# Fusible busway plug-in switch, 200 A, 600 V

**Who needs it**
- Plants with overhead busway. An electrician hangs the unit on an outlet to feed one machine, then isolates it or changes fuses while the run stays live.

**Electrical**
- Three phases, neutral and ground; 600 V AC, 200 A continuous; 100 kA with Class R fuses (UL 248-12: 244.5 long, 66 across). Other fuses must not seat.
- UL 98 spacings: 25.4 mm through air and 50.8 over surfaces between phases; 12.7 and 25.4 to earth.
- Cables 6 AWG to 250 kcmil, with 114 mm to bend; 2 1/2 conduit.

**Use and safety**
- Contact speed independent of the hand; the handle shows the true state.
- Works from the floor by hook stick: 150 N at most, and survives 250 N. 8,000 operations.
- Goes on or off the busway only at OFF. Cover stays shut at ON against a 100 N pull, but a tool can release it. No switching ON with the cover open.
- Cover open, switch OFF: a 12 mm probe touches nothing live.
- Padlocks with 8 mm shackles.

**Size**
- 600 mm along the busway, 540 high. Body 250 deep from the rail face; anything projecting, 310.
- 23 kg without fuses, for one fitter.

**Busway (fixed; from outlet centre, right and up)**
- Rails 182 inside, 190 outside, 48 deep; housing 43 deep.
- Tabs 6.4 thick: phases at (-56, 32), (36, -32), (56, 32); neutral (-76, -32).
- Hole for a 12 mm pin at (182, 0); the pin ends 30.2 ± 1.6 past the housing.
- Earth makes first.

**Commercial**
- 1,500 a year, indoors.
- Factory cost US$700 without fuses; tooling repaid in three years.

## Design

## What the brief loads

- **Current.** 200 A through 25 x 4 copper is 2 A/mm², rising to 2.6 beside a 5.6 mm screw hole.
- **Handle.** 250 N at a hook-stick eye 170 mm from the pivot is 42.5 N·m. Handle, shaft, drive arm and stops must all carry it.
- **Hanging.** With fuses the plug weighs 28.2 kg, or 277 N. With its weight taken at half depth, 277 x 111 / 186 puts 165 N behind the upper rail. The hooks' lever makes that 165 x 45 / 28 = 265 N on two M8 bolts, which is little.
- **Phases.** Two 66 mm fuses with 25.4 mm of air between them need 91.4 mm. The pole pitch is 92.

## Finding room for a 244 mm fuse

| Choice | Option | Result |
|---|---|---|
| Fuse position | In line with the switch | Box 467 mm high inside: taken |
| | Beside the switch | At the same pitch, 6 x 92 + 51 for the mechanism = 603 mm, over the 600 |
| | In front of the switch | Arc cover at 203 + 66 = 269 mm, over the 250 |
| Blade drive | Straight from the handle | Contact speed follows the hand |
| | Spring carried over centre | Speed set by the spring: taken |
| Contact force | Copper legs alone | Copper relaxes when warm |
| | Copper with steel backing springs | Steel keeps the force: taken |

From the top come line jaws, rotor, fuses and lugs. The phase lugs end 114.5 mm above the bottom wall, which gives the cable its bend to a knockout in the left wall. The mechanism has the right wall.

## Blades that ignore the hand

Three blades are moulded into one rotor. At 80 N a face and a friction of 0.25, the line jaws resist with 6 x 80 x 0.25 = 120 N at 62.5 mm, or 7.5 N·m. The hinge jaws bring that to about 8.4.

The handle swings a yoke through a link. The yoke carries the outer end of one main spring past a crank pin, while crank and rotor wait on a stop. The distance between the spring's pins falls from 90.4 to 65.0 mm. At 28 N/mm the spring goes from 140 to 850 N and stores (140 + 850) / 2 x 25.4 mm = 12.6 J. Past dead centre it throws the rotor 45°. The same spring serves both directions. Its torque on the crank is estimated at up to 12.6 N·m, half as much again as the jaws need.

Polyurethane buffers stop the crank outside the arc rooms. The crank is a heavy 10 mm fan, so much of the blow goes into the buffers and not through the brittle rotor.

If the blades stick, a kicker on the interlock slide turns them 16° out of the jaws before the handle reaches OFF. As long as the rotor is whole, the handle therefore cannot show OFF over shut blades. With a broken spring they would stop there, though, about 3 mm above the grip and not isolated; how far the kicker must carry them has to be worked out before release.

## One slide for every interlock

The handle's pin lifts a slide 66 mm, and the slide does the rest:

- A cam slot swings a hook behind the busway housing within the first part of the stroke, while the blades still wait.
- A finger passes in front of a sprung hook on the cover. A screwdriver through an 11 mm opening pushes that hook back.
- With the cover open, a sprung pawl drops over the slide's end and bars ON.
- The ends of its guide slots stop the handle.

## Hanging on a live run

Bronze ground plates meet the rails first, 32 mm before the plug is home. The alignment pin enters the housing at 30 mm; the stabs' grip is only 20 mm long. Four hooks then clamp the rails. Slackened by 5 mm, each turns clear, and a spring keeps it where it is turned.

## Copper that stays live at OFF

Stabs, line straps and line jaws stay live while the plug hangs on the busway. A steel pan, a moulded line shield, a guard wall and the arc cover shut them in, and the line straps are epoxy-coated. Each pole's arc is drawn into a stack of five notched steel plates. Its gas leaves by its own 76 x 8 mm flue to the back of the box.

## What 1,500 a year pays for

The cost aim rules out a die for every lever, so levers are laser-cut. One clip serves as line jaw, hinge jaw and fuse clip: 12 a plug, 18,000 a year, which does earn a die.

| Pieces | Material | Process and what it asks |
|---|---|---|
| Box, walls, cover | DC01, 1.5 mm | Turret punch, fold, powder coat; relieved corners |
| Pan | Galvanised DX51D, 1.5 mm | Punch, fold |
| Latch, frame, handle, crank, yoke, other levers, cover and busway hooks, rejection keys, brackets | S355; latch bracket DC01 | Laser, bend; holes clear of bends, pivots reamed |
| Nut plates | S355 | Stamping, tapping |
| Slide, spring seat, anchor pin | 16MnCr5 | Laser or turning, then case hardening for sliding edges |
| Shaft, drive arm | 42CrMo4 | Turning and milling; laser |
| Hanger hooks | C45 | Laser, bend, tap, harden and temper |
| Studs and pins | S355 | Turning; tails soft enough to rivet |
| Bush, crank hub | Phosphor bronze | Turning, reamed |
| Clips, stabs | Copper ETP, 2 mm | Stamping, silver plate |
| Straps, links, blades | Copper ETP, 4 and 4.8 mm | Laser; line straps bent at one thickness |
| Springs | Spring steel | Coiling, or stamping and forming |
| Ground plates | Phosphor bronze | Laser, bend, tin |
| Bases, stab block, line shield, bearing caps, rotor | BMC | Compression moulding; draft, rounded roots |
| Arc cover | PC V0 | Injection moulding; 3 mm outer walls, draft |
| Arc plates, chute sides | DC01, GPO-3 laminate | Stamping and staking; punching |
| Lugs | 6061-T6 | One extruded section, sawn, drilled, tapped |
| Buffers | Polyurethane | Cut from tube |

Bought parts are fuses, hinges, dowel, screws, rivets, nuts and retaining rings.

## From bench to box

1. Bolt clips, stabs and phase lugs to their straps and links, metal to metal.
2. Build the interior on the line base: links, straps, line shield, pan, load base, stab block, rotor, chutes, bearing caps, arc cover.
3. Fit the latch to the box, lower the interior in and screw it from behind.
4. Build the mechanism on the loose right wall, then screw on both walls.
5. Add ground plates, alignment pin and hangers.
6. Fit the fuses and hang the cover.

## Check against the brief

| Target | Verdict |
|---|---|
| 600 mm along the busway | Met: 524, from left hanger bracket to handle |
| 540 mm high | Met: 482, over screw heads and hinges |
| Body 250, projections 310 mm | Met: 224 over rivet heads; latch 253, handle 279 in its swing |
| 23 kg without fuses | **Missed: 25.5 kg** |
| Spacings | Phases through air, as drawn: 92 - 66 = 26 mm between fuses, and about 26 from a lug over the barrier to the next fuse. That spares 0.6, against which the play of fuses and lugs has to be worked out. Estimated 57 over surfaces, 13.1 and 27.5 to earth; to be tested. The neutral, a grounded conductor, has an estimated 16 down the stab block's rib + 10 across to the pan = 26 over surfaces, and 27 to the box; to be tested. For this the block runs on under the neutral lug, into notches in the pan and the left wall; ending at its ribs, it would leave 20.6, which is 4.8 too little |
| Cables, conduit, 114 mm bend | Cables and conduit met: 17 mm lug bore, 76 mm knockout. Bend 114.5 mm as drawn; the tolerances of lugs and folds must leave 114 |
| Pin 30.2 ± 1.6 mm | 30.2 nominal; limits for the bracket's bends and the pin's length must be set to stay within 1.6 |
| Rails, tabs | Met: hooks close at 48 mm, stabs stand on the four given places |
| Busway and cover interlocks, earth first | Provided; to be tested. The brief gives neither the housing's edge for the busway hook nor the tabs' length, on which earth's lead depends: both must be asked of the buyer |
| Cover against 100 N | To be tested; about 310 MPa in the S355 interlock bracket at worst |
| Handle 150 N, survives 250 N | To be tested; estimated 125 N to open |
| True handle, 8,000 operations | **Missed: the rotor may crack, and with a broken spring OFF does not isolate**; to be tested once the rotor's sections and the kicker's reach have grown |
| 200 A heating, 100 kA, contact speed | To be tested |
| 12 mm probe | To be tested |
| Wrong fuses kept out | Provided: the rejection key stops them 47.2 - 45 = 2.2 mm above the clip's grip; to be tested |
| 8 mm padlocks | Met: 9 mm holes at the handle, 12 in the latch |
| US$700, tooling | Not costed, which must be done before release; served by the shared clip, laser-cut levers and one lug section |

Weak spots, all still open but the last, which I accept:

- **Mass.** I keep the line shield and the heavy steel mechanism, which leaves 2.5 kg too much. Box and cover must become 2 mm aluminium, which saves 0.6 m² x (1.5 x 7.85 - 2 x 2.7) = 3.8 kg but has the 100 kA test to pass. The interior's seats, the bends and the rivets' grip have to be worked out anew for the thicker sheet. Fitting the fuses after hanging keeps their 2.7 kg out of the lift.
- **Main spring.** It works at about 905 MPa, enough for a limited life only. 8,000 times on and off compress it 16,000 times: its wire must be specified and its fatigue life calculated for that.
- **Rotor.** Each throw ends in an estimated 60 MPa in brittle resin. A crack could leave a blade shut at OFF, so the stressed sections must grow, sized on the resin's fatigue strength over 8,000 operations; the bearings may have to grow too.
- **Close fits.** The spring passes the yoke pin's head by 0.4 mm, but has 0.7 of sideways play on its guide, so the head must be sunk flush. The rejection key tops the clip's grip by 2.2 mm. With key and fuses 2 mm lower it would be 0.2, too little to bar a wrong fuse, which could burst. The price is that only 11.5 mm of the fuse's blade stands in the 20 mm grip, and the heating must be tested with that.
- **Cover.** Safe opening is missed: the cover has no stay and is let down by hand. Let slip, it swings into the fitter, so friction hinges must hold it at any angle. In steel it asks 3.1 x 9.81 x 0.24 = 7.3 N·m of the pair, in aluminium about half. Once the sheet is settled, the hinge has to be chosen and room found for its leaves and knuckles.
- **Cables.** They enter from the left only.

The model below doesn't yet have the aluminium box and cover, the stronger rotor, the friction hinges or the flush pin head, and I hold back its release for all four and for the open points above.

design.py (build123d, millimetres) builds the pieces and their assembly, and ends with product, the parts list, where each made piece names the folder of its shop programs. Its other words: bodies: what moves as one, the first standing still; joins: how the copies of a body hold; joints: a tree, each at 0 in the pose drawn; stops: copies that meet at the end of a range; loops: pins that close a linkage; followers: pushed along until they touch; springs: their two ends; order: each copy with the way it comes from, and how far; show: about six seconds of the product at work; stands: false if it is held, hung or bolted down; mounted: what a wall, door or bench holds; along: threaded on before the wire is fixed; pushed: stays until it is moved on; part_of: the larger machine; seat: steadied by a rider; yearly: how many are made in a year; spec: the ratings, loads, sizes and flows of such a product; turn: leaves its place by turning; aside: pushed off its place meanwhile; tools: tool points with their payload. Part 1 of 3:

FILE: design.py
"""Fusible busway plug: 200 A, 600 V, three poles, neutral and ground."""
from math import asin, atan2, cos, degrees, radians, tan

from build123d import *


# The plug is laid out on its back (x right, y toward the latch, z toward the cover) and stood up at the end.

# ---- Bought units, to their data sheets
BUTT_HINGE_L = 75  # length along the pin
BUTT_HINGE_W = 50  # width, open flat
BUTT_HINGE_T = 1.5  # leaf thickness
BUTT_HINGE_K = 6.8  # knuckle diameter
BUTT_HINGE_PIN = 3.8  # pin diameter
BUTT_HINGE_N = 5  # knuckles
BUTT_HINGE_HOLE = 4.2  # plain hole for a rivet
BUTT_HINGE_HX = [12.4, 16.4, 12.4]  # each hole of a leaf: from the pin's axis
BUTT_HINGE_HY = [-28, 0, 28]  # each hole of a leaf: along the pin, from the middle
DOWEL_D, DOWEL_L, DOWEL_OVER, DOWEL_SEAT = 12, 60, 0.015, 11.97  # ISO 8734, m6, and the undersize reamer for its press fit
LUG_SCREW_L, DOG_D, DOG_L = 25, 12, 8  # ISO 4028 M16

# ---- Cover
WIDTH, HEIGHT, DEPTH = 432, 476, 222
SHEET, PLATE, FRAME_T, LEVER, BAR = 1.5, 2.5, 3, 4, 5  # steel gauges; the inner bend radius is one thickness unless given
EDGE_BREAK = 0.3  # on the cut edges of cover, box and walls
COVER_EDGE, COVER_FLARE, COVER_SWING = 25, 1.3, 167  # the turned edges, of which the top one leans out to clear the box
DIMPLE_D, DIMPLE_H, DIMPLE_INSET, EDGE_DIMPLES = 4, 0.8, 26, [(206, 146), (206, 170)]
LATCH_SLOT_W, LATCH_SLOT_H = 32, 10
COVER_RIVETS = [(136, 55), (193, 55), (136, 21.5)]
DEFEAT_AT, DEFEAT_D, DEFEAT_SLOT = (158.5, 19.5), 11, (9, 3.2)
RIVET_D, RIVET_HOLE = 4, 4.2

# ---- Box
BOX_X, BOX_Y, RIM = WIDTH / 2 - 2 * SHEET, HEIGHT / 2 - 2 * SHEET, DEPTH - SHEET
WALL_FLANGE, WALL_SCREW_X = 22, 201
M6, M6_HOLE, CLINCH_HOLE = 6, 6.6, 8.7
TAPPING_D, TAPPING_L, TAPPING_HOLE, PILOT, PILOT_L = 4.8, 16, 5.6, 4.2, 18
KNOCKOUT_D, KNOCKOUT_H, KNOCKOUT_Z = 76, 0.8, 110  # trade size 2 1/2 conduit, UL 50; the load cables enter from the side
HINGE_X, KNUCKLE, HINGE_HOLES = 130, BUTT_HINGE_K, list(zip(BUTT_HINGE_HY, BUTT_HINGE_HX))
HINGE_Y, HINGE_Z = -BOX_Y - KNUCKLE / 2, DEPTH - COVER_EDGE - 4
PAN_Z, PAN_W, PAN_FOOT, PAN_Y = 55, 294, 24, (-140, 185)

# ---- Latch and cover hook
LATCH_NOSE = [(23, 223), (23, 224.5), (3, 261), (-7, 226)]
LATCH_EYE, LATCH_EYE_D, LATCH_LOBE = (6, 233.5), 12, (3, 225.5)
LATCH_STUDS, LATCH_LIFT, LATCH_TRAVEL, LATCH_SPRING = [Vector(-70, 188), Vector(70, 188)], 2, 8.5, Vector(-98, 222, 212)
HOOK_SPRING, HOOK_ROOM, HOOK_TRAVEL = Vector(146.5, 38, 198.5), 36, 5
RETURN_D, RETURN_WIRE, RETURN_L, TANG = 10, 0.8, 22, 6  # return springs and the tangs they sit on

# ---- Handle
HANDLE_L, HANDLE_DROP, HANDLE_OUT = 190, 27, 276  # pivot to tip, pivot to crank, outer face
HANDLE_W, HANDLE_SWING, PADLOCK_X, PADLOCK_D = 38, 90, 251, 9

RAIL_IN, RAIL_OUT, RAIL_DEPTH, HOUSING_DEPTH = 91, 95, 48, 43
TAB, STAB_ROW, STAB_SHIFT = 6.4, 32, 36
PIN_X, PIN_D, PIN_TAIL, PIN_SEAT, PIN_BEYOND = 182, 12, 9, 26, 30.2
GROUND_X, GROUND_W, GROUND_SCREW_Y, GROUND_PITCH = 46, 60, 76, 36
HANGER_X, HANGER_Y, HANGER_W, HANGER_T, HEEL, TONGUE = 234, RAIL_OUT + 15, 26, 8, 28, (10, 3)
HANGER_BOLT, HANGER_BOLT_L, HANGER_PITCH, HANGER_TRAVEL = 8, 70, 1.25, 5
HANGER_SPRING_D, HANGER_WIRE = 12.5, 1.4
BLOCK_X, BLOCK_T, WINDOW, ARCH_Z = -10, 4, (184, 122), 43

# ---- Current path; stabs and switch jaws are greased
POLE_PITCH = 92
POLES = [i * POLE_PITCH for i in (-1, 0, 1)]
STABS = [(POLES[0] + STAB_SHIFT, STAB_ROW), (POLES[1] + STAB_SHIFT, -STAB_ROW), (POLES[2] - STAB_SHIFT, STAB_ROW), (-76, -STAB_ROW)]  # A, B, C, N
STRAP_W, STRAP_T, STRAP_Z, RISER_Y = 25, 4, 22, 211
CLIP_T, CLIP_KNEE, STAB_KNEE, CLIP_GRIP, NUT_PLATE = 2, 25, 36, 20, (16, 20)
BACKING_T, BACKING_R, BACKING_W = 1.2, 5, 18
FUSE_L, FUSE_BODY, FUSE_D, FUSE_BLADE, BLADE_T = 244.5, 174.5, 66, 28.6, 4.8  # UL 248-12 Class R, 200 A, 600 V
FUSE_NOTCH, NOTCH_W, NOTCH_DEPTH = FUSE_L / 2 - 17.5, 7.1, 14.7  # its rejection slot
FUSE_Y, FUSE_Z, CLIP_SPAN = -8, 136, 216
AXIS = Vector(128, 125)  # rotor, crank and yoke, as (y, z)
BLADE_W, BLADE_L, BLADE_OFF, ROTOR_SWING = 22, 75, 63, 45
BLADE_EDGE, BEVEL_W, BEVEL_ANGLE = (Vector(42, -11), Vector(67, -32)), 4, 12  # the edge that enters the jaw; its tip parts last, inside the chute
JAW_Y, TOP_CLIP_Y, LOW_CLIP_Y = AXIS.X + BLADE_L - STRAP_W / 2, FUSE_Y + CLIP_SPAN / 2, FUSE_Y - CLIP_SPAN / 2
LINK_SCREW_X, LINK_SCREW_Y = 6, -20  # from the middle of a fuse clip
LUG_W, LUG_H, LUG_TANG, LUG_BARREL, LUG_BORE, LUG_BORE_Z, LUG_SCREW = 24, 38, 6, (-32, -10), 17, 15, 16  # 6 AWG to 250 kcmil, UL 486
LUG_THREAD_Z, LUG_DRILL_Z = 13, 7  # the cable way keeps its floor, and the screw's dog point comes within 2.5 of it
LUG_RIB = LUG_BARREL[0] + 4  # keeps the lug from turning
LUG_SECTION = [(9, 0), (9, LUG_TANG), (LUG_BARREL[1], LUG_TANG), (LUG_BARREL[1], LUG_H), (LUG_BARREL[0], LUG_H),
               (LUG_BARREL[0], -SHEET), (LUG_RIB, -SHEET), (LUG_RIB, 0)]
LUG_SCREW_Y = sum(LUG_BARREL) / 2
LUG_SHIFT = Vector(30.5, 29)  # beside its fuse clip, which leaves the 114 that one bend of 250 kcmil needs, UL 98
NEUTRAL_X, NEUTRAL_SCREWS, GROUND_LUG = -173, [-108, -151], Pos(-110, -190) * Rot(0, 0, 90)

# ---- Insulation
DRAFT, DECK_Z, DECK_T, BASE_W, BARRIER = 1, 83, 5, 286, 7
ROOT_R, POST_ROOT_R, CORNER_R = DECK_T / 2, 0.5, 3  # inside corners: at the foot of walls, at the foot of posts, and between walls
LINE_BASE_Y, LINE_SCREW_Y, LOAD_BASE_Y, LOAD_SCREW_Y = (63, 217.5), (90, 172), (-135, -60), (-125, -81)  # their ends give the creepage of UL 98
KEEL_W, KEEL_Z, POCKET_D, POCKET_Z = 24, 71, 16, 74.5  # a keel under each pole has blind pockets for the bolts of its joints
POST, POST_H, RISER_WEB = 5, 12, ((-19, 19), (JAW_Y, BOX_Y))
LINK_Z = DECK_Z + BACKING_T
CLIP_Z = LINK_Z + STRAP_T
JOURNAL, NECK, CROSSBAR, CROSSBAR_W, CROSSBAR_H, CHEEK, FORK_X = 24, 19, (20, 34), 76, 30, 12, (144, 156)
CAP_X, CAP_W, CAP_L, CAP_H, CAP_PITCH, EAR = 136, 10, 54, 12, 43, 4  # bearing caps; moulded ears under screws
GUARD_Y, GUARD_T, GUARD_TOP = AXIS.X + 41, 5.5, 149  # the wall between hinge jaws and line jaws
HOOD_Y, HOOD_Z, HOOD_ROOF, HOOD_T, HOOD_SCREW, HOOD_SLOPE = (116, 232), AXIS.Y + JOURNAL / 2 + 0.3, 200, 3, (147, 185), 166
BAFFLE, SHUT_OFF, SHIELD_Y, SKIRT_T, FLUE, FLUE_Y, FLUE_WAIST = 1.2, 3, (218, 233), 3.5, (76, 8), 226, 96
ARC_ANGLES, ARC_R, ARC_W, ARC_TAB, CHUTE_T, CHUTE_FOOT = range(17, 46, 7), (58, 88), 44, 14, 2, (52, 72)

# ---- Mechanism on the handle wall, greased; places are (y, z)
# The handle's link swings the yoke, which carries the main spring's outer end past the crank pin. The crank stays on its
# stop until then, and is thrown the other way with the rotor. The same spring drives the handle on to ON or OFF.
PIN, HOLE, SLOT, CAM_SLOT, PLAY, STUD_COLLAR, TAIL, HEAD_H = 7.9, 8, 8.2, 9.5, 0.3, 12, 8, 1.5
LOW_HEAD_H = 0.6  # the yoke pin's head, which the main spring passes
CUT_PLAY = 0.7  # where two laser-cut pieces slide in each other
CRANK_BORE, HUB_D, HEAVY_COLLAR, HEAVY_TAIL, LINK_BORE, ANCHOR_D = 14, 17, 20, 14, 10, 10
RING, CRANK_RING = (12, 6, 0.7), (18.5, 9, 1.1)  # DIN 6799: outside, groove, thickness
WALL_GRIP = SHEET + FRAME_T
FRAME_X = BOX_X - WALL_GRIP
SLIDE_LIFT, LEVER_LIFT, GUIDE_LIFT, CRANK_T, YOKE_W, YOKE_WEB = 1, 4, 1, 10, 38, 24
SLIDE_X, LEVER_X = FRAME_X - SLIDE_LIFT - PLATE, FRAME_X - LEVER_LIFT - LEVER
YOKE_X = LEVER_X - 0.5  # outer face of yoke and drive arm
GUIDE_X = YOKE_X - YOKE_W / 2
CRANK_X = GUIDE_X + LEVER / 2 + GUIDE_LIFT
SHAFT, SHAFT_D, SHAFT_FLATS, SHAFT_THREAD, BUSH_D, BUSH_L = Vector(24, 88), 20, 10, 13, 26, 13.5
HANDLE_X = BOX_X + BUSH_L + PLAY
ARM_R, YOKE_PIN_R, YOKE_R, CRANK_R, DRIVE_R, FAN_R = 48, 45, 90, 25, 28, 85
ARM_ANGLE, YOKE_PIN_ANGLE, YOKE_ANGLE, SPRING_ANGLE, DRIVE_ANGLE = 122, -163, -145, -62, 125  # at OFF
FAN_RIM, FAN_ANGLES = 25, (30, 165)  # the fan's rim runs on over both buffers
SNAP_ON, SNAP_OFF = 82, 15  # the handle's angles at which the spring throws the crank
KICK = 16  # if the blades stick, the slide turns them so far out of the jaws before the handle reaches OFF
STOP_R, STOP_ANGLES, BUFFER_D, BUFFER_BORE, BUFFER_L = 40, (168, 12), 30, 12, 12  # for OFF and for ON
BUFFER_X = CRANK_X - (BUFFER_L - CRANK_T) / 2
GUIDE_SHOULDER, GUIDE_W, MAIN_D, MAIN_WIRE = 14, 20.8, 30, 4.25
SLIDE_STUDS, SLIDE_EDGE = [Vector(-20, 170), Vector(118, 170)], 180
BUS_PIVOT, BUS_PIN, BUS_SWING, BUS_RAMP = Vector(-72, 96), Vector(38, 34), 5, 16
PAWL_PIVOT, PAWL_PIN, PAWL_SWING, PAWL_SPRING, STEP_LEAN = Vector(178, 189), Vector(-33, -3), 20, Vector(206, 190), 23
LOCK_Y, LOCK_Z, LOCK_RIVET = -15, 84, 5
LOCK_RIVETS = [Vector(LOCK_Y - 19, LOCK_Z + z) for z in (-18, 18)]


def polar(radius, angle):
    return Vector(radius, 0).rotate(Axis.Z, angle)


ARM_PIN, YOKE_PIN = polar(ARM_R, ARM_ANGLE), polar(YOKE_PIN_R, YOKE_PIN_ANGLE)
DRIVE_PIN, SPRING_PIN, ANCHOR = polar(DRIVE_R, DRIVE_ANGLE), polar(CRANK_R, SPRING_ANGLE), polar(YOKE_R, YOKE_ANGLE)
TRAVEL = polar(ARM_R, ARM_ANGLE - HANDLE_SWING).X - ARM_PIN.X
STOPS = [AXIS + polar(STOP_R, angle) for angle in STOP_ANGLES]
DRIVE_LINK, GUIDE = AXIS + YOKE_PIN - SHAFT - ARM_PIN, ANCHOR - SPRING_PIN
MAIN_L = GUIDE.length - GUIDE_SHOULDER - PLATE - ANCHOR_D / 2

# ---- Where the fasteners go; each place's z points out of the head
BACK, UP, DOWN, RIGHT, LEFT = Rot(180, 0, 0), Rot(-90, 0, 0), Rot(90, 0, 0), Rot(0, 90, 0), Rot(0, -90, 0)
SIDES = (-1, 1)
WALL_SCREWS = {s: [Pos(s * WALL_SCREW_X, y, z) * way for y, way in ((BOX_Y, UP), (-BOX_Y, DOWN)) for z in (35, 175)]
               + [Pos(s * WALL_SCREW_X, y, 0) * BACK for y in (-150, 150)] for s in SIDES}
HANGER_SCREWS = {s: [Pos(s * (BOX_X + LEVER), y, 23) * Rot(0, s * 90, 0) for y in (-70, 0, 70)] for s in SIDES}
PAN_SCREWS = [Pos(s * (PAN_W + PAN_FOOT) / 2, y, 0) * BACK for s in SIDES for y in (-115, 150)]
GROUND_SCREWS = [Pos(GROUND_X + s * GROUND_PITCH / 2, t * GROUND_SCREW_Y, -SHEET) * BACK for t in SIDES for s in SIDES]
PIN_SCREWS = [Pos(138, s * 13, -LEVER) * BACK for s in SIDES]
BLOCK_SCREWS = [Pos(s * 126, t * 60, 0) * BACK for s in SIDES for t in SIDES]  # earthed, so they stand well off the straps
STRAP_SCREWS = [Pos(x, y, STRAP_Z + STRAP_T) for x, (_, y) in zip(POLES + NEUTRAL_SCREWS, STABS + STABS[-1:])]
BASE_SCREWS = [Pos(s * POLE_PITCH / 2, y, PAN_Z - SHEET) * BACK for y in LINE_SCREW_Y + LOAD_SCREW_Y for s in SIDES]
HINGE_RIVETS = {leaf: [Pos(s * HINGE_X + x, y, HINGE_Z + leaf * z) * DOWN for s in SIDES for x, z in HINGE_HOLES]
                for leaf, y in ((-1, -BOX_Y - SHEET), (1, -HEIGHT / 2))}
LATCH_RIVETS = [Pos(LATCH_SPRING.X - x, BOX_Y, 190) * UP for x in (13, 27)]
LATCH_STUD_PLACES = [Pos(p.X, BOX_Y - SHEET, p.Y) * DOWN for p in LATCH_STUDS]
HOOD_SCREWS = [Pos(s * HOOD_SCREW[0], HOOD_SCREW[1], HOOD_Z + EAR) for s in SIDES]
LINK_SCREWS = [Pos(x + s * LINK_SCREW_X, y, CLIP_Z) for y in (TOP_CLIP_Y + LINK_SCREW_Y, LOW_CLIP_Y + LUG_SHIFT.Y) for x in POLES for s in SIDES]
RISER_SCREWS = [Pos(x, RISER_Y + STRAP_T / 2, 67) * UP for x in POLES]
SHIELD_SCREWS = [Pos(s * 1.5 * POLE_PITCH, 206, PAN_Z - EAR) * BACK for s in SIDES]
CAPS = [Pos(s * CAP_X, AXIS.X, HOOD_Z) for s in SIDES]
CAP_SCREWS = [p * Pos(0, s * CAP_PITCH / 2, EAR) for p in CAPS for s in SIDES]
CLIPS = [Pos(x, y, CLIP_Z) for y in (JAW_Y, AXIS.X, TOP_CLIP_Y, LOW_CLIP_Y) for x in POLES]
LUGS = [p * Pos(LUG_SHIFT) for p in CLIPS[9:]] + [Pos(NEUTRAL_X, -STAB_ROW, STRAP_Z + STRAP_T), GROUND_LUG * Pos(0, 0, SHEET)]
ABOVE, BELOW = (Align.CENTER, Align.CENTER, Align.MIN), (Align.CENTER, Align.CENTER, Align.MAX)


# ================================================================ Features used again and again
def strip(points, t, radius=None):
    """Section of bent sheet about its middle line."""
    with BuildSketch() as section:
        with BuildLine():
            FilletPolyline(*points, radius=(radius or t) + t / 2)
        trace(line_width=t)
    return section.sketch


def both_sides(half):
    return [(-a, b) for a, b in reversed(half)] + half


def about(middle, size):
    return middle - size / 2, middle + size / 2


def outline(points, radius=0, mode=Mode.ADD):
    with BuildSketch() as shape:
        Polygon(*points, align=None)
        if radius:
            fillet(shape.vertices(), radius)
    add(shape.sketch, mode=mode)


def patch(x, y, radius=0, mode=Mode.ADD):
    outline([(x[0], y[0]), (x[1], y[0]), (x[1], y[1]), (x[0], y[1])], radius, mode)


def slot(start, end, width, mode=Mode.ADD):
    SlotCenterPoint((Vector(start) + Vector(end)) / 2, end, width, mode=mode)


def guide_slots(studs, travel):
    """Slots whose ends stop a slide on its studs."""
    with Locations(*[stud + Vector(travel / 2, 0) for stud in studs]):
        SlotOverall(abs(travel) + PIN, SLOT, mode=Mode.SUBTRACT)


def pierce(d, *points):
    with Locations(*points):
        Circle(d / 2, mode=Mode.SUBTRACT)


def block(x, y, z, mode=Mode.ADD):
    with Locations((x[0], y[0], z[0])):
        Box(x[1] - x[0], y[1] - y[0], z[1] - z[0], align=Align.MIN, mode=mode)


def holes(d, places, reach=6):
    with Locations(*places):
        Cylinder(d / 2, 2 * reach, mode=Mode.SUBTRACT)


def pilots(screws):
    """Tapered holes in a moulding, which end clear of the tapping screws' tips."""
    with Locations(*screws):
        Cone(PILOT / 2 - 0.1, PILOT / 2 + 0.06, PILOT_L, align=BELOW, mode=Mode.SUBTRACT)


def round_roots(moulding, z, radius):
    """Fillets the foot of all that stands on a moulding's faces at the level z."""
    floors = moulding.faces().filter_by(Plane.XY).filter_by_position(Axis.Z, z - 0.01, z + 0.01)
    fillet([edge for floor in floors for foot in floor.inner_wires() for edge in foot.edges()], radius)


def seen_from_front(places):
    return [(p.position.X, p.position.Y) for p in places]


def half_shear(d, h, places):
    """A disc pushed part way out of the sheet's face."""
    with Locations(*places):
        Cylinder(d / 2, h, align=ABOVE)
        with Locations((0, 0, -SHEET)):
            Cylinder(d / 2, h, align=ABOVE, mode=Mode.SUBTRACT)


def break_edges(sheet, blank):
    """Breaks both sides of a sheet's outline and windows; the blank keeps them as punched."""
    if not blank:
        corners = sheet.edges().filter_by(lambda edge: abs(edge.length - SHEET) < 0.01)
        cuts = sheet.faces().filter_by(GeomType.PLANE).filter_by(lambda face: face.edges() & corners)
        chamfer(cuts.edges() - corners, EDGE_BREAK)


def break_rims(sheet, blank, d, axis):
    """The same for its holes and half shears of diameter d."""
    if not blank:
        rims = sheet.edges().filter_by(GeomType.CIRCLE).filter_by(lambda edge: abs(2 * edge.radius - d) < 0.01).group_by(axis)
        chamfer(rims[0] + rims[-1], EDGE_BREAK)


def shaft_hole():
    with BuildSketch() as hole:
        Circle(SHAFT_D / 2 + 0.1)
        Rectangle(2 * SHAFT_D, SHAFT_FLATS + 0.25, mode=Mode.INTERSECT)
    add(hole.sketch, mode=Mode.SUBTRACT)


def mechanism_holes():
    pierce(TAIL + 0.2, *SLIDE_STUDS, BUS_PIVOT, PAWL_PIVOT)
    pierce(HEAVY_TAIL + 0.2, AXIS, *STOPS)
    pierce(BUSH_D + 0.2, SHAFT)
    pierce(LOCK_RIVET + 0.2, *LOCK_RIVETS)


def shoulders(steps, z=0):
    """Cylinders of (diameter, length), one on the other."""
    for d, length in steps:
        with Locations((0, 0, z)):
            Cylinder(d / 2, length, align=ABOVE)
        z += length


# ================================================================ Enclosure
def make_cover(blank=False):  # the corners are relieved and left unwelded
    with BuildPart() as cover:
        for plane, across, along, flare in ((Plane.XZ, WIDTH, HEIGHT, 0), (Plane.YZ, HEIGHT, WIDTH, COVER_FLARE)):
            half, face, edge = (across - SHEET) / 2, DEPTH - SHEET / 2, DEPTH - COVER_EDGE
            with BuildPart() as fold:
                with BuildSketch(plane):
                    add(strip([(-half, edge), (-half, face), (half, face), (half + flare, edge)], SHEET))
                extrude(amount=along / 2 - 2 * SHEET, both=True)
                with Locations((0, HEIGHT / 2, DEPTH)):
                    Box(LATCH_SLOT_W, 2 * LATCH_SLOT_H, 8, mode=Mode.SUBTRACT)
                break_edges(fold, blank)
        with BuildSketch(Plane.XY.offset(RIM)):
            with Locations(*COVER_RIVETS):
                Circle(RIVET_HOLE / 2)
            with Locations(DEFEAT_AT):
                Circle(DEFEAT_D / 2)
        extrude(amount=SHEET, mode=Mode.SUBTRACT)
        holes(RIVET_HOLE, HINGE_RIVETS[1])
        corners = [(s * (WIDTH / 2 - DIMPLE_INSET), t * (HEIGHT / 2 - DIMPLE_INSET)) for s in SIDES for t in SIDES]
        half_shear(DIMPLE_D, DIMPLE_H, [(x, y, DEPTH) for x, y in corners + EDGE_DIMPLES])
        for d in (DIMPLE_D, DEFEAT_D):
            break_rims(cover, blank, d, Axis.Z)
    return cover.part


def make_box(blank=False):
    with BuildPart() as box:
        with BuildSketch(Plane.YZ):
            add(strip(both_sides([(BOX_Y - SHEET / 2, SHEET / 2), (BOX_Y - SHEET / 2, RIM)]), SHEET))
        extrude(amount=BOX_X, both=True)
        with Locations((BLOCK_X, 0)):
            Box(*WINDOW, 4 * SHEET, mode=Mode.SUBTRACT)
        block((LEVER_X - 1, BOX_X), (BUS_PIVOT.X - 12, BUS_PIVOT.X + 20), (0, SHEET), Mode.SUBTRACT)  # way out for the busway hook
        with Locations(*[(s * HINGE_X, -BOX_Y, RIM) for s in SIDES]):
            Box(BUTT_HINGE_L + 5, 4 * SHEET, 40, mode=Mode.SUBTRACT)  # room for the cover's hinge rivets
        holes(M6_HOLE, WALL_SCREWS[-1] + WALL_SCREWS[1] + PAN_SCREWS + [GROUND_LUG])
        holes(TAPPING_HOLE, BLOCK_SCREWS)
        holes(RIVET_HOLE, HINGE_RIVETS[-1] + LATCH_RIVETS)
        holes(TAIL + 0.2, LATCH_STUD_PLACES)
        holes(CLINCH_HOLE, GROUND_SCREWS + PIN_SCREWS)
        with Locations(GROUND_LUG * Pos(0, LUG_RIB - 2.5)):
            Box(LUG_W + 1, 6, 4 * SHEET, mode=Mode.SUBTRACT)  # takes the lug's rib
        break_edges(box, blank)
    return box.part


def end_wall(side, blank):
    face, edge, top, back = side * (BOX_X - SHEET / 2), side * (BOX_X - WALL_FLANGE), BOX_Y - 1.5 * SHEET, 1.5 * SHEET
    with BuildPart() as wall:
        with BuildSketch(Plane.XY.offset(3 * SHEET)):
            add(strip([(edge, -top), (face, -top), (face, top), (edge, top)], SHEET))
        extrude(amount=RIM - 3 * SHEET)
        break_edges(wall, blank)
        with BuildPart() as fold:
            with BuildSketch(Plane.XZ):
                add(strip([(edge, back), (face, back), (face, RIM)], SHEET))
            extrude(amount=BOX_Y - 3 * SHEET, both=True)
            break_edges(fold, blank)
        holes(CLINCH_HOLE, WALL_SCREWS[side] + HANGER_SCREWS[side])
    return wall.part


def make_left_wall(blank=False):
    with BuildPart() as wall:
        add(end_wall(-1, blank))
        block((NEUTRAL_X - 27.5, 0), (-STAB_ROW - 39, -STAB_ROW + 30), (0, 3 * SHEET), Mode.SUBTRACT)  # notch for the stab block's arm
        half_shear(KNOCKOUT_D, KNOCKOUT_H, [Pos(SHEET - BOX_X, -180, KNOCKOUT_Z) * RIGHT])
        break_rims(wall, blank, KNOCKOUT_D, Axis.X)
    return wall.part


def make_right_wall(blank=False):
    with BuildPart() as wall:
        add(end_wall(1, blank))
        with BuildSketch(Plane.YZ):
            patch((-BOX_Y, BOX_Y), (0, DEPTH))
            mechanism_holes()
        extrude(amount=WIDTH, mode=Mode.INTERSECT)
        block((0, LEVER_X + LEVER + 1), (BUS_PIVOT.X - 12, BUS_PIVOT.X + 20), (0, 3 * SHEET), Mode.SUBTRACT)
    return wall.part


def make_pan():  # shuts in the line straps
    top, end = PAN_Z - SHEET / 2, PAN_Y[0] - 2 * SHEET
    with BuildPart() as pan:
        with BuildSketch(Plane.XZ.offset(-PAN_Y[1])):
            add(strip(both_sides([(PAN_W / 2, top), (PAN_W / 2, 1.5 * SHEET), (PAN_W / 2 + PAN_FOOT, 1.5 * SHEET)]), SHEET))
        extrude(amount=PAN_Y[1] - PAN_Y[0])
        with BuildSketch(Plane.YZ):
            add(strip([(PAN_Y[0], top), (end, top), (end, 6)], SHEET))
        extrude(amount=PAN_W / 2 - 3 * SHEET, both=True)
        block((-BOX_X, 0), (-STAB_ROW - 30, -STAB_ROW + 30), (0, ARCH_Z), Mode.SUBTRACT)  # arch over the neutral strap
        block((-BOX_X, 0), (-STAB_ROW - 39, -STAB_ROW), (0, SHEET + BLOCK_T + 1), Mode.SUBTRACT)  # notch for the stab block's arm
        holes(TAPPING_HOLE, BASE_SCREWS)
        holes(11, STRAP_SCREWS[:3], PAN_Z)  # for the driver
        holes(CLINCH_HOLE, PAN_SCREWS)
    return pan.part


def make_latch():
    ear, top = LATCH_SPRING + Vector(RETURN_L, 0), BOX_Y - SHEET - LATCH_LIFT
    left, right, front, rear = LATCH_NOSE[-1][0], LATCH_SLOT_W / 2 - 0.5, LATCH_STUDS[0].Y + 11, LATCH_STUDS[0].Y - 11
    with BuildPart() as latch:
        with BuildSketch(Plane.XZ.offset(-top)) as plate:
            outline([(right, front), (right, DEPTH), *LATCH_NOSE, (left, front)])  # the barb's slope takes up the cover's play
            fillet(plate.vertices().sort_by(Axis.Y)[-1], 5)
            patch((LATCH_STUDS[0].X - 10, LATCH_STUDS[1].X + LATCH_TRAVEL + 10), (rear, front), 3)
            pierce(LATCH_EYE_D, LATCH_EYE)  # for a padlock
            slot(LATCH_LOBE, LATCH_EYE, LATCH_EYE_D / 2, Mode.SUBTRACT)
            guide_slots(LATCH_STUDS, LATCH_TRAVEL)
        extrude(amount=PLATE)
        with BuildSketch(Plane.YZ.offset(ear.X)):  # ear and tang for the spring
            add(strip([(top - PLATE / 2, front), (top - PLATE / 2, ear.Z), (ear.Y - 4.5, ear.Z)], PLATE))
        extrude(amount=12)
        with Locations(ear):
            Box(RETURN_L + 4, TANG, PLATE, align=(Align.MAX, Align.CENTER, Align.CENTER))
    return latch.part


def make_latch_bracket():  # seats the latch's spring
    seat, top = LATCH_SPRING, BOX_Y - 1.5 * SHEET
    with BuildPart() as bracket:
        with BuildSketch(Plane.XY.offset(seat.Z)):
            add(strip([(seat.X - 35, top), (seat.X - SHEET / 2, top), (seat.X - SHEET / 2, seat.Y - 6)], SHEET))
        extrude(amount=7, both=True)
        block((seat.X - 35, seat.X - 5), (top - SHEET / 2, top + SHEET / 2), (seat.Z - 30, seat.Z))
        holes(TANG + 0.8, [Pos(seat) * RIGHT])
        holes(RIVET_HOLE, LATCH_RIVETS)
    return bracket.part


def make_interlock_bracket():  # traps the cover hook against the cover
    at, foot = HOOK_SPRING, RIM - SHEET / 2
    left, right, roof = at.X - SHEET / 2, at.X + HOOK_ROOM + SHEET / 2, at.Z - 13
    with BuildPart() as bracket:
        with BuildSketch(Plane.XZ.offset(-at.Y)):
            add(strip([(COVER_RIVETS[0][0] - 8, foot), (left, foot), (left, roof), (right, roof), (right, foot), (COVER_RIVETS[1][0] + 8, foot)], SHEET))
        extrude(amount=26, both=True)
        for x, half in (((0, at.X + 1), TANG / 2), ((right - 2, BOX_X), RETURN_D / 2)):
            block(x, (at.Y - (PLATE + CUT_PLAY) / 2, at.Y + (PLATE + CUT_PLAY) / 2), (at.Z - half - PLAY, DEPTH), Mode.SUBTRACT)
        holes(RIVET_HOLE, [(x, y, RIM) for x, y in COVER_RIVETS])
    return bracket.part


def make_cover_hook():
    at, tip = HOOK_SPRING, SLIDE_X + HOOK_TRAVEL - 2
    front, rear = at.Z + RETURN_D / 2, at.Z - RETURN_D / 2
    with BuildPart() as hook:
        with BuildSketch(Plane.YZ.offset(at.X + HOOK_TRAVEL)):
            add(strip([(DEFEAT_AT[1] - 9, RIM - PLATE / 2), (at.Y, RIM - PLATE / 2), (at.Y, front + 1)], PLATE))
        extrude(amount=HOOK_ROOM - HOOK_TRAVEL)
        with BuildSketch(Plane.XZ.offset(-at.Y)):
            patch((at.X + RETURN_L, at.X + HOOK_ROOM), (rear, front + 1))
            patch((at.X - 5, at.X + RETURN_L), (at.Z - TANG / 2, at.Z + TANG / 2))
            outline([(at.X + HOOK_ROOM, rear), (tip - 12, rear), (tip - 8, rear - 10), (tip - 5, rear - 10), (tip, front - 0.5), (tip, front),
                     (at.X + HOOK_ROOM, front)])  # bolt with its long lead-in
        extrude(amount=PLATE / 2, both=True)
        with BuildSketch(Plane.XY.offset(RIM)):
            with Locations(DEFEAT_AT):
                SlotOverall(*DEFEAT_SLOT, rotation=90)
        extrude(amount=-PLATE, mode=Mode.SUBTRACT)
    return hook.part


# ================================================================ Mechanism
def make_handle():
    pad, arm, crank = BAR / 2, HANDLE_OUT - HANDLE_X - BAR / 2, -HANDLE_DROP - BAR / 2
    with BuildPart() as handle:
        with BuildSketch():
            add(strip([(pad, 36), (pad, crank), (arm, crank), (arm, -HANDLE_L)], BAR, 1.5 * BAR))
        extrude(amount=HANDLE_W, both=True)
        with BuildSketch(Plane.YZ):
            outline([(-HANDLE_L, -HANDLE_W / 2), (12, -HANDLE_W / 2), (36, 0), (12, HANDLE_W / 2), (-HANDLE_L, HANDLE_W / 2)], 6)  # the short end is the pointer
            pierce(22, (20 - HANDLE_L, 0))  # eye for a hook stick
            shaft_hole()
        extrude(amount=arm + BAR, mode=Mode.INTERSECT)
        holes(PADLOCK_D, [Pos(PADLOCK_X - HANDLE_X, crank, 0) * UP])
    return handle.part


def make_lock_bracket():
    with BuildPart() as bracket:
        with BuildSketch(Plane.XY.offset(LOCK_Z)):
            add(strip([(BOX_X + LEVER / 2, LOCK_Y - 32), (BOX_X + LEVER / 2, LOCK_Y - LEVER / 2), (PADLOCK_X + 12, LOCK_Y - LEVER / 2)], LEVER))
        extrude(amount=27, both=True)
        fillet(bracket.edges().filter_by(Axis.Y).group_by(Axis.X)[-1], 18)
        holes(PADLOCK_D, [Pos(PADLOCK_X, LOCK_Y, SHAFT.Y) * UP])
        holes(LOCK_RIVET + 0.2, [Pos(BOX_X, p.X, p.Y) * RIGHT for p in LOCK_RIVETS])
    return bracket.part


def make_frame():
    seat, mid = PAWL_SPRING, FRAME_X + FRAME_T / 2
    with BuildPart() as frame:
        with BuildSketch(Plane.YZ.offset(FRAME_X)):
            outline([(-86, 56), (60, 56), (seat.X - 8, 106), (seat.X - 8, 202), (160, 202), (140, 184), (-32, 184), (-86, 108)], 6)
            outline([(-14, 122), (62, 116), (62, 156), (-14, 150)], 10, Mode.SUBTRACT)
            mechanism_holes()
        extrude(amount=FRAME_T)
        with BuildSketch(Plane.XY.offset(seat.Y)):  # tab and tang for the pawl's spring
            add(strip([(mid, seat.X - 8), (mid, seat.X), (LEVER_X - 7, seat.X)], FRAME_T))
        extrude(amount=-10)
        with Locations((LEVER_X + LEVER / 2, seat.X, seat.Y)):
            Box(TANG, FRAME_T, TANG, align=ABOVE)
    return frame.part


def make_drive_arm():
    with BuildPart() as arm:
        with BuildSketch(Plane.YZ):
            Circle(19)
            slot((0, 0), ARM_PIN, 22)
            shaft_hole()
            pierce(TAIL + 0.2, ARM_PIN)
        extrude(amount=LEVER)
    return arm.part


def make_drive_link():
    with BuildPart() as link:
        with BuildSketch(Plane.YZ):
            slot((0, 0), DRIVE_LINK, 2 * LINK_BORE)
            pierce(LINK_BORE, (0, 0), DRIVE_LINK)
        extrude(amount=LEVER)
    return link.part


def make_yoke():  # its cheeks straddle crank and main spring; y runs out to the anchor pin
    cheek, pin = (YOKE_W - FRAME_T) / 2, polar(YOKE_PIN_R, YOKE_PIN_ANGLE - YOKE_ANGLE)
    with BuildPart() as yoke:
        with BuildSketch(Plane.XZ):
            add(strip(both_sides([(cheek, YOKE_WEB), (cheek, -YOKE_WEB)]), FRAME_T, 1.5 * FRAME_T))
        extrude(amount=2 * YOKE_R, both=True)
        with BuildSketch(Plane.YZ):
            patch((-12, YOKE_R + 12), (-12, 12), 10)
            patch((YOKE_R - 12, YOKE_R + 12), (0, YOKE_WEB + FRAME_T))
            pierce(CRANK_BORE, (0, 0))
            pierce(ANCHOR_D + 0.2, (YOKE_R, 0))
        extrude(amount=YOKE_W, both=True, mode=Mode.INTERSECT)
        with BuildSketch(Plane.YZ.offset(YOKE_W / 2)):  # ear for the link's pin
            slot((pin.X, 0), pin, 20)
        extrude(amount=-FRAME_T)
        holes(TAIL + 0.2, [Pos(cheek, pin.X, pin.Y) * RIGHT])
    return yoke.part


def make_slide():  # works the interlocks
    kicker, floor = AXIS.X + polar(DRIVE_R, DRIVE_ANGLE - ROTOR_SWING + KICK).X + DOWEL_D / 2, AXIS.Y + DRIVE_R + DOWEL_D / 2 + 1
    pin, lowest = SHAFT.X + ARM_PIN.X, SHAFT.Y + polar(ARM_R, ARM_ANGLE - HANDLE_SWING).Y
    pawl = PAWL_PIVOT + PAWL_PIN.rotate(Axis.Z, PAWL_SWING)
    face, ledge = pawl - polar(PIN / 2 + 1, STEP_LEAN), pawl.Y - PIN / 2
    step = [(face.X - (z - face.Y) * tan(radians(STEP_LEAN)), z) for z in (ledge, SLIDE_EDGE)]  # leans along the pawl pin's way out
    finger, tip = HOOK_SPRING.Z + RETURN_D / 2 + 3, HOOK_SPRING.Y - 6
    slack = Vector(0, (CAM_SLOT - PIN) / 2 - PLAY)
    free, hooked = BUS_PIVOT + BUS_PIN - slack, BUS_PIVOT + BUS_PIN.rotate(Axis.Z, BUS_SWING) + slack
    with BuildPart() as slide:
        with BuildSketch(Plane.YZ):
            outline([(-116, 120), (pin - 13, lowest - 10), (pin + 13, lowest - 10), (pin + 13, floor - 12), (pin + 32, floor),
                     (kicker, floor), (kicker, floor - 13), (156, floor - 13), (156, ledge), *step,
                     (-35, SLIDE_EDGE), (-35, finger), (tip, finger), (tip, finger + 12), (-53, finger + 12), (-53, SLIDE_EDGE), (-116, SLIDE_EDGE)], 1.5)
            guide_slots(SLIDE_STUDS, -TRAVEL)
            slot((pin, lowest - 1), (pin, SHAFT.Y + ARM_R + 1), LINK_BORE + 0.2, Mode.SUBTRACT)
            slot(free, hooked - Vector(BUS_RAMP, 0), CAM_SLOT, Mode.SUBTRACT)  # cam for the busway hook: ramp, then dwell
            slot(hooked - Vector(BUS_RAMP, 0), hooked - Vector(TRAVEL + 1, 0), CAM_SLOT, Mode.SUBTRACT)
        extrude(amount=PLATE)
    return slide.part


def make_crank():  # its fan meets the buffers, and has the mass to keep most of the blow out of rotor and stud
    beside = degrees(asin(BUFFER_D / 2 / STOP_R))
    off, on = STOP_ANGLES[0] - beside, STOP_ANGLES[1] + beside + ROTOR_SWING
    with BuildPart() as crank:
        with BuildSketch(Plane.YZ) as shape:
            outline([(0, 0), *[polar(3 * FAN_R, angle) for angle in FAN_ANGLES]])
            Circle(FAN_R - FAN_RIM, mode=Mode.SUBTRACT)
            outline([(0, 0), polar(2 * FAN_R, on), polar(2 * FAN_R, off)])
            Circle(FAN_R, mode=Mode.INTERSECT)
            fillet(shape.vertices(), 4)
            Circle(13)
            slot((0, 0), SPRING_PIN, 18)
            pierce(HUB_D, (0, 0))
            pierce(DOWEL_SEAT, DRIVE_PIN)
            pierce(TAIL + 0.2, SPRING_PIN)
        extrude(amount=CRANK_T)
    return crank.part


def make_crank_hub():  # pressed into the crank up to z = 0; it runs on the stud between the yoke's cheeks
    half, seat = YOKE_W / 2 - FRAME_T - 0.4, CRANK_X - GUIDE_X
    with BuildPart() as hub:
        shoulders([(HUB_D + 2, half + seat), (HUB_D + 0.04, half - seat)], -half - seat)
        chamfer(hub.edges().sort_by(Axis.Z)[-1], 0.5)
        Hole(CRANK_BORE / 2)
    return hub.part


def make_spring_guide():  # its eye is on the crank pin, its fork on the anchor pin
    with BuildPart() as guide:
        with BuildSketch(Plane.YZ):
            slot((0, 0), (GUIDE.length - 2.5, 0), GUIDE_W)
            patch((GUIDE_SHOULDER - 6, GUIDE_SHOULDER), (-MAIN_D / 2, MAIN_D / 2), 1)
            pierce(HOLE, (0, 0))
            slot((YOKE_R - CRANK_R - 1, 0), (GUIDE.length + ANCHOR_D, 0), ANCHOR_D + PLAY, Mode.SUBTRACT)
        extrude(amount=LEVER / 2, both=True)
    return guide.part


def make_spring_seat():  # slides on the guide and bears on the anchor pin
    with BuildPart() as seat:
        with BuildSketch():
            Circle(MAIN_D / 2)
            RectangleRounded(LEVER + CUT_PLAY, GUIDE_W + CUT_PLAY, 0.6, mode=Mode.SUBTRACT)
        extrude(amount=PLATE)
    return seat.part


def make_busway_hook():
    toe = -BUS_PIVOT.Y - HOUSING_DEPTH - 3
    with BuildPart() as hook:
        with BuildSketch(Plane.YZ):
            Circle(11)
            slot((0, 0), BUS_PIN, 18)
            outline([(-9, 0), (-9, toe - 12), (13, toe - 12), (21, toe - 5), (21, toe), (9, toe), (9, 0)], 2)
            pierce(HOLE, (0, 0))
            pierce(M6 + 0.2, BUS_PIN)
        extrude(amount=LEVER)
    return hook.part


def make_pawl():  # the shut cover presses its nose
    at, seat, nose = PAWL_SPRING.X - PAWL_PIVOT.X, PAWL_SPRING.Y + RETURN_L - PAWL_PIVOT.Y, RIM - PAWL_PIVOT.Y
    with BuildPart() as pawl:
        with BuildSketch(Plane.YZ):
            Circle(10)
            slot((0, 0), PAWL_PIN, 16)
            outline([(-6, 4), (6, -2), (16, seat), (at + 7, seat), (at + 7, nose - 2), (10, nose - 2)], 1.5)
            patch((at - TANG / 2, at + TANG / 2), (seat - TANG, seat))
            with Locations((at, nose - 4)):
                Circle(4)
            pierce(HOLE, (0, 0))
            pierce(M6 + 0.2, PAWL_PIN)
        extrude(amount=LEVER)
    return pawl.part


def riveted(steps, grip, tail=TAIL, bore=0, nose=0.5, head_h=HEAD_H, blank=False):
    """A turned piece that seats on z = 0; its tail passes through the grip and is spun over."""
    head = tail + 2 * HEAD_H
    with BuildPart() as piece:
        shoulders(steps)
        chamfer(piece.edges().sort_by(Axis.Z)[-1], nose)
        end = (tail, head_h * (head**2 - bore**2) / (tail**2 - bore**2)) if blank else (head, head_h)
        shoulders([end, (tail, grip)], -grip - end[1])
        if bore:
            Hole(bore / 2)
    return piece.part


def pivot(carries, d=PIN, clip_ring=RING):
    """Steps of a pin that is grooved for a DIN 6799 ring."""
    return [(d, carries + PLAY), (clip_ring[1], clip_ring[2] + 0.05), (d, 2)]


def stud(lift, carries, grip=WALL_GRIP, blank=False):
    return riveted([(STUD_COLLAR, lift), *pivot(carries)], grip, blank=blank)


def make_slide_stud(blank=False):
    return stud(SLIDE_LIFT, PLATE, blank=blank)


def make_lever_stud(blank=False):
    return stud(LEVER_LIFT, LEVER, blank=blank)


def make_crank_stud(blank=False):
    return riveted([(HEAVY_COLLAR + 6, FRAME_X - YOKE_X), *pivot(YOKE_W + PLAY, CRANK_BORE - 0.1, CRANK_RING)], WALL_GRIP, HEAVY_TAIL, blank=blank)


def make_latch_stud(blank=False):
    return stud(LATCH_LIFT, PLATE, SHEET, blank)


def make_stop_stud(blank=False):
    return riveted([(HEAVY_COLLAR, FRAME_X - BUFFER_X - BUFFER_L), *pivot(BUFFER_L, BUFFER_BORE, CRANK_RING)], WALL_GRIP, HEAVY_TAIL, blank=blank)


def make_anchor_pin():
    with BuildPart() as pin:
        shoulders([(ANCHOR_D + 4, 2), *pivot(YOKE_W + PLAY, ANCHOR_D, CRANK_RING)], -2)
        chamfer(pin.edges().sort_by(Axis.Z)[-1], 0.5)
    return pin.part


def make_lever_pin(blank=False):
    return riveted([(PIN, LEVER_LIFT - 0.5)], LEVER, M6, blank=blank)


def make_link_pin(blank=False):
    return riveted([(LINK_BORE - 0.1, FRAME_X - YOKE_X - 0.8)], LEVER, blank=blank)


def make_yoke_pin(blank=False):
    return riveted([(LINK_BORE - 0.1, FRAME_X - YOKE_X - 0.8)], FRAME_T, head_h=LOW_HEAD_H, blank=blank)


def make_crank_pin(blank=False):
    return stud(GUIDE_LIFT, LEVER, CRANK_T, blank)


def make_bush(blank=False):
    return riveted([(BUSH_D + 10, BUSH_L)], WALL_GRIP, BUSH_D, SHAFT_D, blank=blank)


SHAFT_STEPS = [(SHAFT_D - 0.1, LEVER - 0.2), (BUSH_D, FRAME_X - HEAD_H - YOKE_X), (SHAFT_D - 0.1, HANDLE_X - FRAME_X + HEAD_H), (SHAFT_D - 0.1, BAR - 0.2)]
SHAFT_L = sum(length for _, length in SHAFT_STEPS)


def make_shaft():
    with BuildPart() as shaft:
        shoulders(SHAFT_STEPS)
        for z in ((0, SHAFT_STEPS[0][1]), (SHAFT_L - SHAFT_STEPS[-1][1], SHAFT_L)):  # flats for the drive arm and the handle
            block((SHAFT_FLATS / 2, SHAFT_D), (-SHAFT_D, SHAFT_D), z, Mode.SUBTRACT)
            block((-SHAFT_D, -SHAFT_FLATS / 2), (-SHAFT_D, SHAFT_D), z, Mode.SUBTRACT)
        Hole((M6 - 1) / 2)
        holes(M6, [(0, 0, 0), (0, 0, SHAFT_L)], SHAFT_THREAD)
    return shaft.part


def ring(outer, inner, length):
    with BuildPart() as tube:
        Cylinder(outer / 2, length, align=ABOVE)
        Hole(inner / 2)
    return tube.part


def make_main_spring():
    return ring(MAIN_D, MAIN_D - 2 * MAIN_WIRE, MAIN_L)


def make_buffer():  # takes the blow of crank and rotor, outside the arc rooms
    return ring(BUFFER_D, BUFFER_BORE, BUFFER_L)


def make_hanger_spring():  # keeps a slackened hook square and where it is turned
    return ring(HANGER_SPRING_D, HANGER_SPRING_D - 2 * HANGER_WIRE, RAIL_DEPTH)


def make_return_spring():
    return ring(RETURN_D, RETURN_D - 2 * RETURN_WIRE, RETURN_L)


# ================================================================ Busway face
def make_hanger_bracket():  # lies on the front of both rails
    with BuildPart() as bracket:
        with BuildSketch(Plane.XZ):
            add(strip([(BOX_X + LEVER / 2, 33), (BOX_X + LEVER / 2, LEVER / 2), (HANGER_X + 14, LEVER / 2)], LEVER))
        extrude(amount=HANGER_Y + HEEL + 12, both=True)
        fillet(bracket.edges().filter_by(Axis.Z).group_by(Axis.X)[-1], 5)
        holes(M6_HOLE, HANGER_SCREWS[1])
        holes(HANGER_BOLT + 1, [(HANGER_X, s * HANGER_Y) for s in SIDES])
        with Locations(*[(HANGER_X, s * (HANGER_Y + HEEL)) for s in SIDES]):
            Box(TONGUE[0] + 1, HANGER_T + 1, 3 * LEVER, mode=Mode.SUBTRACT)
    return bracket.part


def make_hanger_hook():  # its heel stands on the bracket, and its bolt draws the toe up behind the rail
    toe = -RAIL_DEPTH - HANGER_T / 2
    with BuildPart() as hook:
        with BuildSketch(Plane.YZ):
            add(strip([(RAIL_IN - HANGER_Y - 5, toe), (HEEL, toe), (HEEL, 0)], HANGER_T, 18))
        extrude(amount=HANGER_W / 2, both=True)
        with Locations((0, HEEL)):
            Box(TONGUE[0], HANGER_T, TONGUE[1], align=ABOVE)
        holes(HANGER_BOLT, [(0, 0, toe)])
    return hook.part


def make_ground_plate():  # drawn free; the inside of a rail presses it back by 1.3
    with BuildPart() as plate:
        with BuildSketch(Plane.YZ):
            add(strip([(GROUND_SCREW_Y - 10, -SHEET / 2), (RAIL_IN - 2.5, -SHEET / 2), (RAIL_IN + 0.8, -32), (RAIL_IN - 4, -40)], SHEET, 2 * SHEET))
        extrude(amount=GROUND_W / 2, both=True)
        holes(M6_HOLE, [(s * GROUND_PITCH / 2, GROUND_SCREW_Y) for s in SIDES])
    return plate.part


def make_pin_bracket():
    with BuildPart() as bracket:
        with BuildSketch(Plane.XZ):
            add(strip([(PIN_X - 54, -LEVER / 2), (PIN_X - 22, -LEVER / 2), (PIN_X - 22, LEVER / 2 - PIN_SEAT), (PIN_X + 14, LEVER / 2 - PIN_SEAT)], LEVER))
        extrude(amount=23, both=True)
        holes(M6_HOLE, PIN_SCREWS)
        holes(PIN_TAIL + 0.2, [(PIN_X, 0, -PIN_SEAT)])
    return bracket.part


def make_alignment_pin(blank=False):
    return riveted([(PIN_D, HOUSING_DEPTH + PIN_BEYOND - PIN_SEAT)], LEVER, PIN_TAIL, nose=3, blank=blank)


def make_stab_block():  # z = 0 lies on the inside of the back wall
    seat, window, (neutral, row), lip = STRAP_Z - SHEET, (STRAP_W + 0.6, 38), STABS[3], STRAP_W / 2 + 0.2
    with BuildPart() as body:
        Box(WIDTH, HEIGHT, BLOCK_T, align=ABOVE)  # flange, trimmed to its outline further on
        with BuildSketch() as shrouds:
            with Locations(*STABS):
                RectangleRounded(window[0] + 2 * BLOCK_T, window[1] + 2 * BLOCK_T, 1.5 * BLOCK_T)
        extrude(amount=seat, taper=DRAFT)
        with BuildSketch() as wall:  # a wall round the neutral shuts the pan's arch off from the phases
            patch((-PAN_W, neutral + 19.5), (row - 24.5, row + 24.5), CORNER_R + BLOCK_T)
            patch((-PAN_W, neutral + 15), (row - 20, row + 20), CORNER_R, Mode.SUBTRACT)
            split(bisect_by=Plane.YZ.offset(-PAN_W / 2 - 4))
            fillet(wall.vertices().group_by(Axis.X)[0], BLOCK_T / 2)
        extrude(amount=ARCH_Z - SHEET - 1, taper=DRAFT)
        with BuildPart():  # ribs bear the neutral lug, and their lips take its tightening torque
            with BuildSketch(Pos(NEUTRAL_X, row)):
                for s in SIDES:
                    patch(sorted((s * 7.5, s * 17)), (-26.5, 17), CORNER_R)
            extrude(amount=seat + STRAP_T, taper=DRAFT)
            with BuildSketch(Pos(NEUTRAL_X, row, seat)):
                patch((-lip, lip), (-30, 30))
                patch((0, 30), (-lip - 1, 30))
            extrude(amount=STRAP_T, taper=-DRAFT / 2, mode=Mode.SUBTRACT)
        for screws, d, height in ((STRAP_SCREWS, 16, seat), (BLOCK_SCREWS, 12, TAPPING_L + 3)):
            with BuildSketch():
                with Locations(*seen_from_front(screws)):
                    Circle(d / 2)
            extrude(amount=height, taper=DRAFT)
        round_roots(body, BLOCK_T, BLOCK_T / 2)
        with BuildSketch() as flange:
            patch((BLOCK_X - 114, BLOCK_X + 119), (-68, 68))
            patch((NEUTRAL_X - 24.5, 0), (-68, row + 27))  # arm under the neutral strap and lug; its edges give the creepage to earth
            for x, y in seen_from_front(BLOCK_SCREWS[2:]):  # ears
                patch((-x - 9, x + 9), about(y, 16))
            fillet(flange.vertices(), CORNER_R)
        extrude(amount=ARCH_Z, taper=DRAFT, mode=Mode.INTERSECT)
        extrude(shrouds.sketch, amount=-12, taper=DRAFT)
        round_roots(body, 0, BLOCK_T / 2)
        with BuildSketch():
            with Locations(*STABS):
                RectangleRounded(*window, BLOCK_T / 2)
        extrude(amount=seat, both=True, taper=-DRAFT, mode=Mode.SUBTRACT)
        pilots([Pos(0, 0, -SHEET) * p for p in STRAP_SCREWS + BLOCK_SCREWS])
    return body.part

# ================================================================ Current path
def clip(gap, knee):
    x = (gap + CLIP_T) / 2
    with BuildPart() as jaws:
        with BuildSketch(Plane.XZ):
            add(strip(both_sides([(STRAP_W / 2 + 0.3, CLIP_T / 2), (x, knee), (x, knee + CLIP_GRIP), (x + 3, knee + CLIP_GRIP + 5)]), CLIP_T))
        extrude(amount=STRAP_W / 2, both=True)
        holes(M6_HOLE, [(0, 0)])
    return jaws.part


def backing_spring(gap, presses_at, lean):
    """A steel U that passes under the strap and squeezes both legs of a clip."""
    base = -STRAP_T - BACKING_T / 2
    nose = gap / 2 + CLIP_T + BACKING_R + BACKING_T - (BACKING_R + BACKING_T / 2) / cos(radians(lean))
    with BuildPart() as spring:
        with BuildSketch(Plane.XZ):
            add(strip(both_sides([(nose + abs(z - presses_at) * tan(radians(lean)), z) for z in (base, presses_at, presses_at + 6)]), BACKING_T, BACKING_R))
        extrude(amount=BACKING_W / 2, both=True)
        holes(M6_HOLE, [(0, 0, base)])
    return spring.part


def make_clip():  # line jaw, hinge jaw and Class R fuse clip
    return clip(BLADE_T, CLIP_KNEE)


def make_clip_spring():
    return backing_spring(BLADE_T, CLIP_KNEE + CLIP_GRIP / 2, 21)


def make_stab():
    return clip(TAB, STAB_KNEE)


def make_stab_spring():
    return backing_spring(TAB, STAB_KNEE + 4, 18)


def make_nut_plate():  # lies in the foot of a clip or stab, where it cannot turn
    with BuildPart() as plate:
        with BuildSketch():
            RectangleRounded(*NUT_PLATE, 3)
            pierce(M6, (0, 0))
        extrude(amount=BAR)
    return plate.part


def line_strap(pole):  # from a stab, behind the pan and round the line base to a jaw
    x, (stab, row), half = POLES[pole], STABS[pole], STRAP_W / 2
    low, high = STRAP_Z + STRAP_T / 2, LINK_Z + STRAP_T / 2
    with BuildPart() as strap:
        with BuildSketch(Plane.YZ.offset(x)):
            add(strip([(row, low), (RISER_Y, low), (RISER_Y, high), (JAW_Y - half, high)], STRAP_T))
        extrude(amount=half, both=True)
        with BuildSketch(Plane.XY.offset(STRAP_Z)):
            patch((min(x, stab) - half, max(x, stab) + half), (row - half, row + half), 2)
            pierce(M6_HOLE, (stab, row))
            pierce(TAPPING_HOLE, (x, row))
        extrude(amount=STRAP_T)
        holes(TAPPING_HOLE, [STRAP_SCREWS[pole], RISER_SCREWS[pole]])
        holes(M6_HOLE, [(x, JAW_Y, high)])
    return strap.part


def make_strap_a():
    return line_strap(0)


def make_strap_b():
    return line_strap(1)


def make_strap_c():
    return line_strap(2)


def make_neutral_strap():
    with BuildPart() as strap:
        with BuildSketch():
            patch((NEUTRAL_X - STRAP_W / 2, STABS[3][0] + STRAP_W / 2), (-STRAP_W / 2, STRAP_W / 2), 2)
            patch((NEUTRAL_X - STRAP_W / 2, NEUTRAL_X + STRAP_W / 2), (LUG_RIB + PLAY, 0), 1)
            pierce(M6_HOLE, (STABS[3][0], 0))
            pierce(CLINCH_HOLE, (NEUTRAL_X, 0))
            pierce(TAPPING_HOLE, *[(x, 0) for x in NEUTRAL_SCREWS])
        extrude(amount=STRAP_T)
    return strap.part


def make_link():  # hinge jaw to fuse clip
    with BuildPart() as link:
        with BuildSketch():
            patch((-STRAP_W / 2, STRAP_W / 2), (LINK_SCREW_Y - 7, AXIS.X - TOP_CLIP_Y + STRAP_W / 2), 2)
            pierce(M6_HOLE, (0, 0), (0, AXIS.X - TOP_CLIP_Y))
            pierce(TAPPING_HOLE, *[(s * LINK_SCREW_X, LINK_SCREW_Y) for s in SIDES])
        extrude(amount=STRAP_T)
    return link.part
